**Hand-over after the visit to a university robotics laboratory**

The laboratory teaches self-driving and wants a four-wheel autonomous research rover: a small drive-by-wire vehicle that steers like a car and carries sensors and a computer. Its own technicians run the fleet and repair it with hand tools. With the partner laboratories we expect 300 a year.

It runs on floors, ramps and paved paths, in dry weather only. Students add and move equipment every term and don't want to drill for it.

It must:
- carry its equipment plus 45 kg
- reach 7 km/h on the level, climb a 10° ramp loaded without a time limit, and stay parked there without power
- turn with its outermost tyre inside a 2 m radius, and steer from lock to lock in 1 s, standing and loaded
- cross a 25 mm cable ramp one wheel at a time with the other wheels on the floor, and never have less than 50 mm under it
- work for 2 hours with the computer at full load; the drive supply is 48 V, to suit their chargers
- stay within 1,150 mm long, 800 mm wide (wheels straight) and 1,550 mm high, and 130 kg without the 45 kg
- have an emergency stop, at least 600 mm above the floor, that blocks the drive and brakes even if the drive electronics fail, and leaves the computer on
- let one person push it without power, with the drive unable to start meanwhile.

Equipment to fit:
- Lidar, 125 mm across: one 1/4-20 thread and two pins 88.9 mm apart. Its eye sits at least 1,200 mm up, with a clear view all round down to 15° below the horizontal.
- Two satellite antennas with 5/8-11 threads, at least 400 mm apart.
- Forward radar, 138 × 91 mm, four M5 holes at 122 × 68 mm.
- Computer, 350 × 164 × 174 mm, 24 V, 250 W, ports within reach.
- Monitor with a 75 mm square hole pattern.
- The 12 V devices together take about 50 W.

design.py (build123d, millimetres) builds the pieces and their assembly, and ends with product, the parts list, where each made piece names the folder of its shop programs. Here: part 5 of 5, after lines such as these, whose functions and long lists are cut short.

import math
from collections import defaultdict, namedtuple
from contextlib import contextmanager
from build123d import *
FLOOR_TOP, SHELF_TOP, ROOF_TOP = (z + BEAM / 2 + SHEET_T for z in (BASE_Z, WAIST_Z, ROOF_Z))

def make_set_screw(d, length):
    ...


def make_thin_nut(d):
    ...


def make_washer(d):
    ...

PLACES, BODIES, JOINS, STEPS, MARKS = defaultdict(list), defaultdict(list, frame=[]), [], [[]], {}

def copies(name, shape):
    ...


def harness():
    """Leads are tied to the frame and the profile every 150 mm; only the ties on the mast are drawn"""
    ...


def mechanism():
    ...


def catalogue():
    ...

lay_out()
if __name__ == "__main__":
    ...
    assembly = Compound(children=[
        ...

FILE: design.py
        *copies("Set screw M4x5", make_set_screw(4, 5)),  # Set screw M4x5
        *copies("Thin nut M10", make_thin_nut(10)),  # Thin nut M10
        *copies("Thin nut M8", make_thin_nut(8)),  # Thin nut M8
        *copies("Washer M6", make_washer(6)),  # Washer M6
        *copies("Washer M8", make_washer(8)),  # Washer M8
    ])

    product = {
        "name": "Four-wheel autonomous research rover",
        "yearly": 300,
        "pieces": catalogue(),
        "bodies": dict(BODIES),
        "joins": JOINS,
        **mechanism(),
        "drives": [
            {"joint": "drive", "by": ["Drive motor-1", "Drive rotor-1"], "rated": 52, "peak": 104, "speed": 820, "brake": True},  # laden, a slope of 10 degrees asks 46
            {"joint": "steering", "by": ["Steering motor-1", "Steering shaft-1"], "rated": 12, "peak": 18, "speed": 360, "brake": False},  # the peak is the driver's current limit
            {"joint": "lidar", "by": ["Lidar base-1", "Lidar rotor-1"], "rated": 0.02, "peak": 0.05, "speed": 7200, "brake": False},
        ],
        "rolls": {"along": [-1, 0, 0], "wheels": [["left front wheel", MARKS["left front wheel"]], ["right front wheel", MARKS["right front wheel"]], ["drive", MARKS["left rear wheel"]], ["drive", MARKS["right rear wheel"]]], "driven_by": "drive"},
        "tools": [{"on": "Floor-1", "at": [-100, 0, FLOOR_TOP], "payload_kg": 45}],  # on top of the cabin and its equipment, which weigh 40 kg
        "carries": [{"on": ["Floor-1"], "newtons": 440}],
        # 48 V, 60 A: traction battery > main fuse 50 A > isolator > contactor > traction driver (45 A peak) > steering fuse 10 A > steering driver (10 A peak); 6 mm2 leads, and two cores of 1 mm2 to the steering driver; return from the traction driver to the battery.
        #   Traction driver: three phase leads of 6 mm2, one to each phase; Hall sensors and encoder; the brake's coil, 24 V 0.6 A. Each has a slack loop to the axle. Steering driver: gearmotor and absolute encoder.
        #   Charge socket, 5 A: two cores of 1.5 mm2 > charge fuse 10 A, beside the battery > its protection board. Nothing else hangs on them.
        # 12 V, 3 A: contactor's input > 6 mm2 > control fuse 3 A > isolated control converter, whose return goes to the traction driver's minus > controller board > contactor coil; receiver at 5 V, with its aerial outside the box; CAN to both drivers and to the computer.
        #   Three stop buttons in series, on the black box, behind the shelf and on the cabin's front, each with two closed contacts. The first contacts feed the contactor's coil and, from the coil's terminals, the driver's safe torque off input.
        #   The second lie in the brake coil's own lead: driver > all three buttons > brake. So any button closes the brake whatever the driver does, and blocks the bridge, so that nothing is fed back to the open bus; board and computer stay on.
        #   The release lever's closed contact lies in series with the first contacts, by a two-core lead to the rear stop station: while the brake is held off by hand, the contactor stays open and the drive blocked.
        #   A holding relay on the controller board lies in the same line: once the line has opened, the contactor stays open until someone starts the drive again on the radio control.
        # 24 V, 30 A: equipment battery > plus and return leads of 6 mm2 > fuse box > computer (20 A fuse) and converter (10 A fuse).
        # 12 V, 20 A: converter > terminal strip, fused 5 A a way > network switch, router, navigation unit, lidar box, monitor, radar.
        #   Lidar > lidar box > switch > computer; navigation unit and router > switch; timing pulse to the lidar box; antennas by coaxial leads; radar by CAN; video to the monitor.
        "cables": harness(),
        "order": STEPS[0],
        "show": [
            {"move": {"drive": 200, "lidar": 720}, "seconds": 1.5},
            {"move": {"steering": 150, "lidar": 1200}, "seconds": 1},
            {"move": {"steering": -150, "lidar": 1920}, "seconds": 1.5},
            {"move": {"steering": 0, "lidar": 2400}, "seconds": 1},
            {"move": {"drive": 0, "lidar": 3120}, "seconds": 1.5},
        ],
        "spec": {"size": [None, 726, 1382], "grams": 106000, "volts": 48},
    }
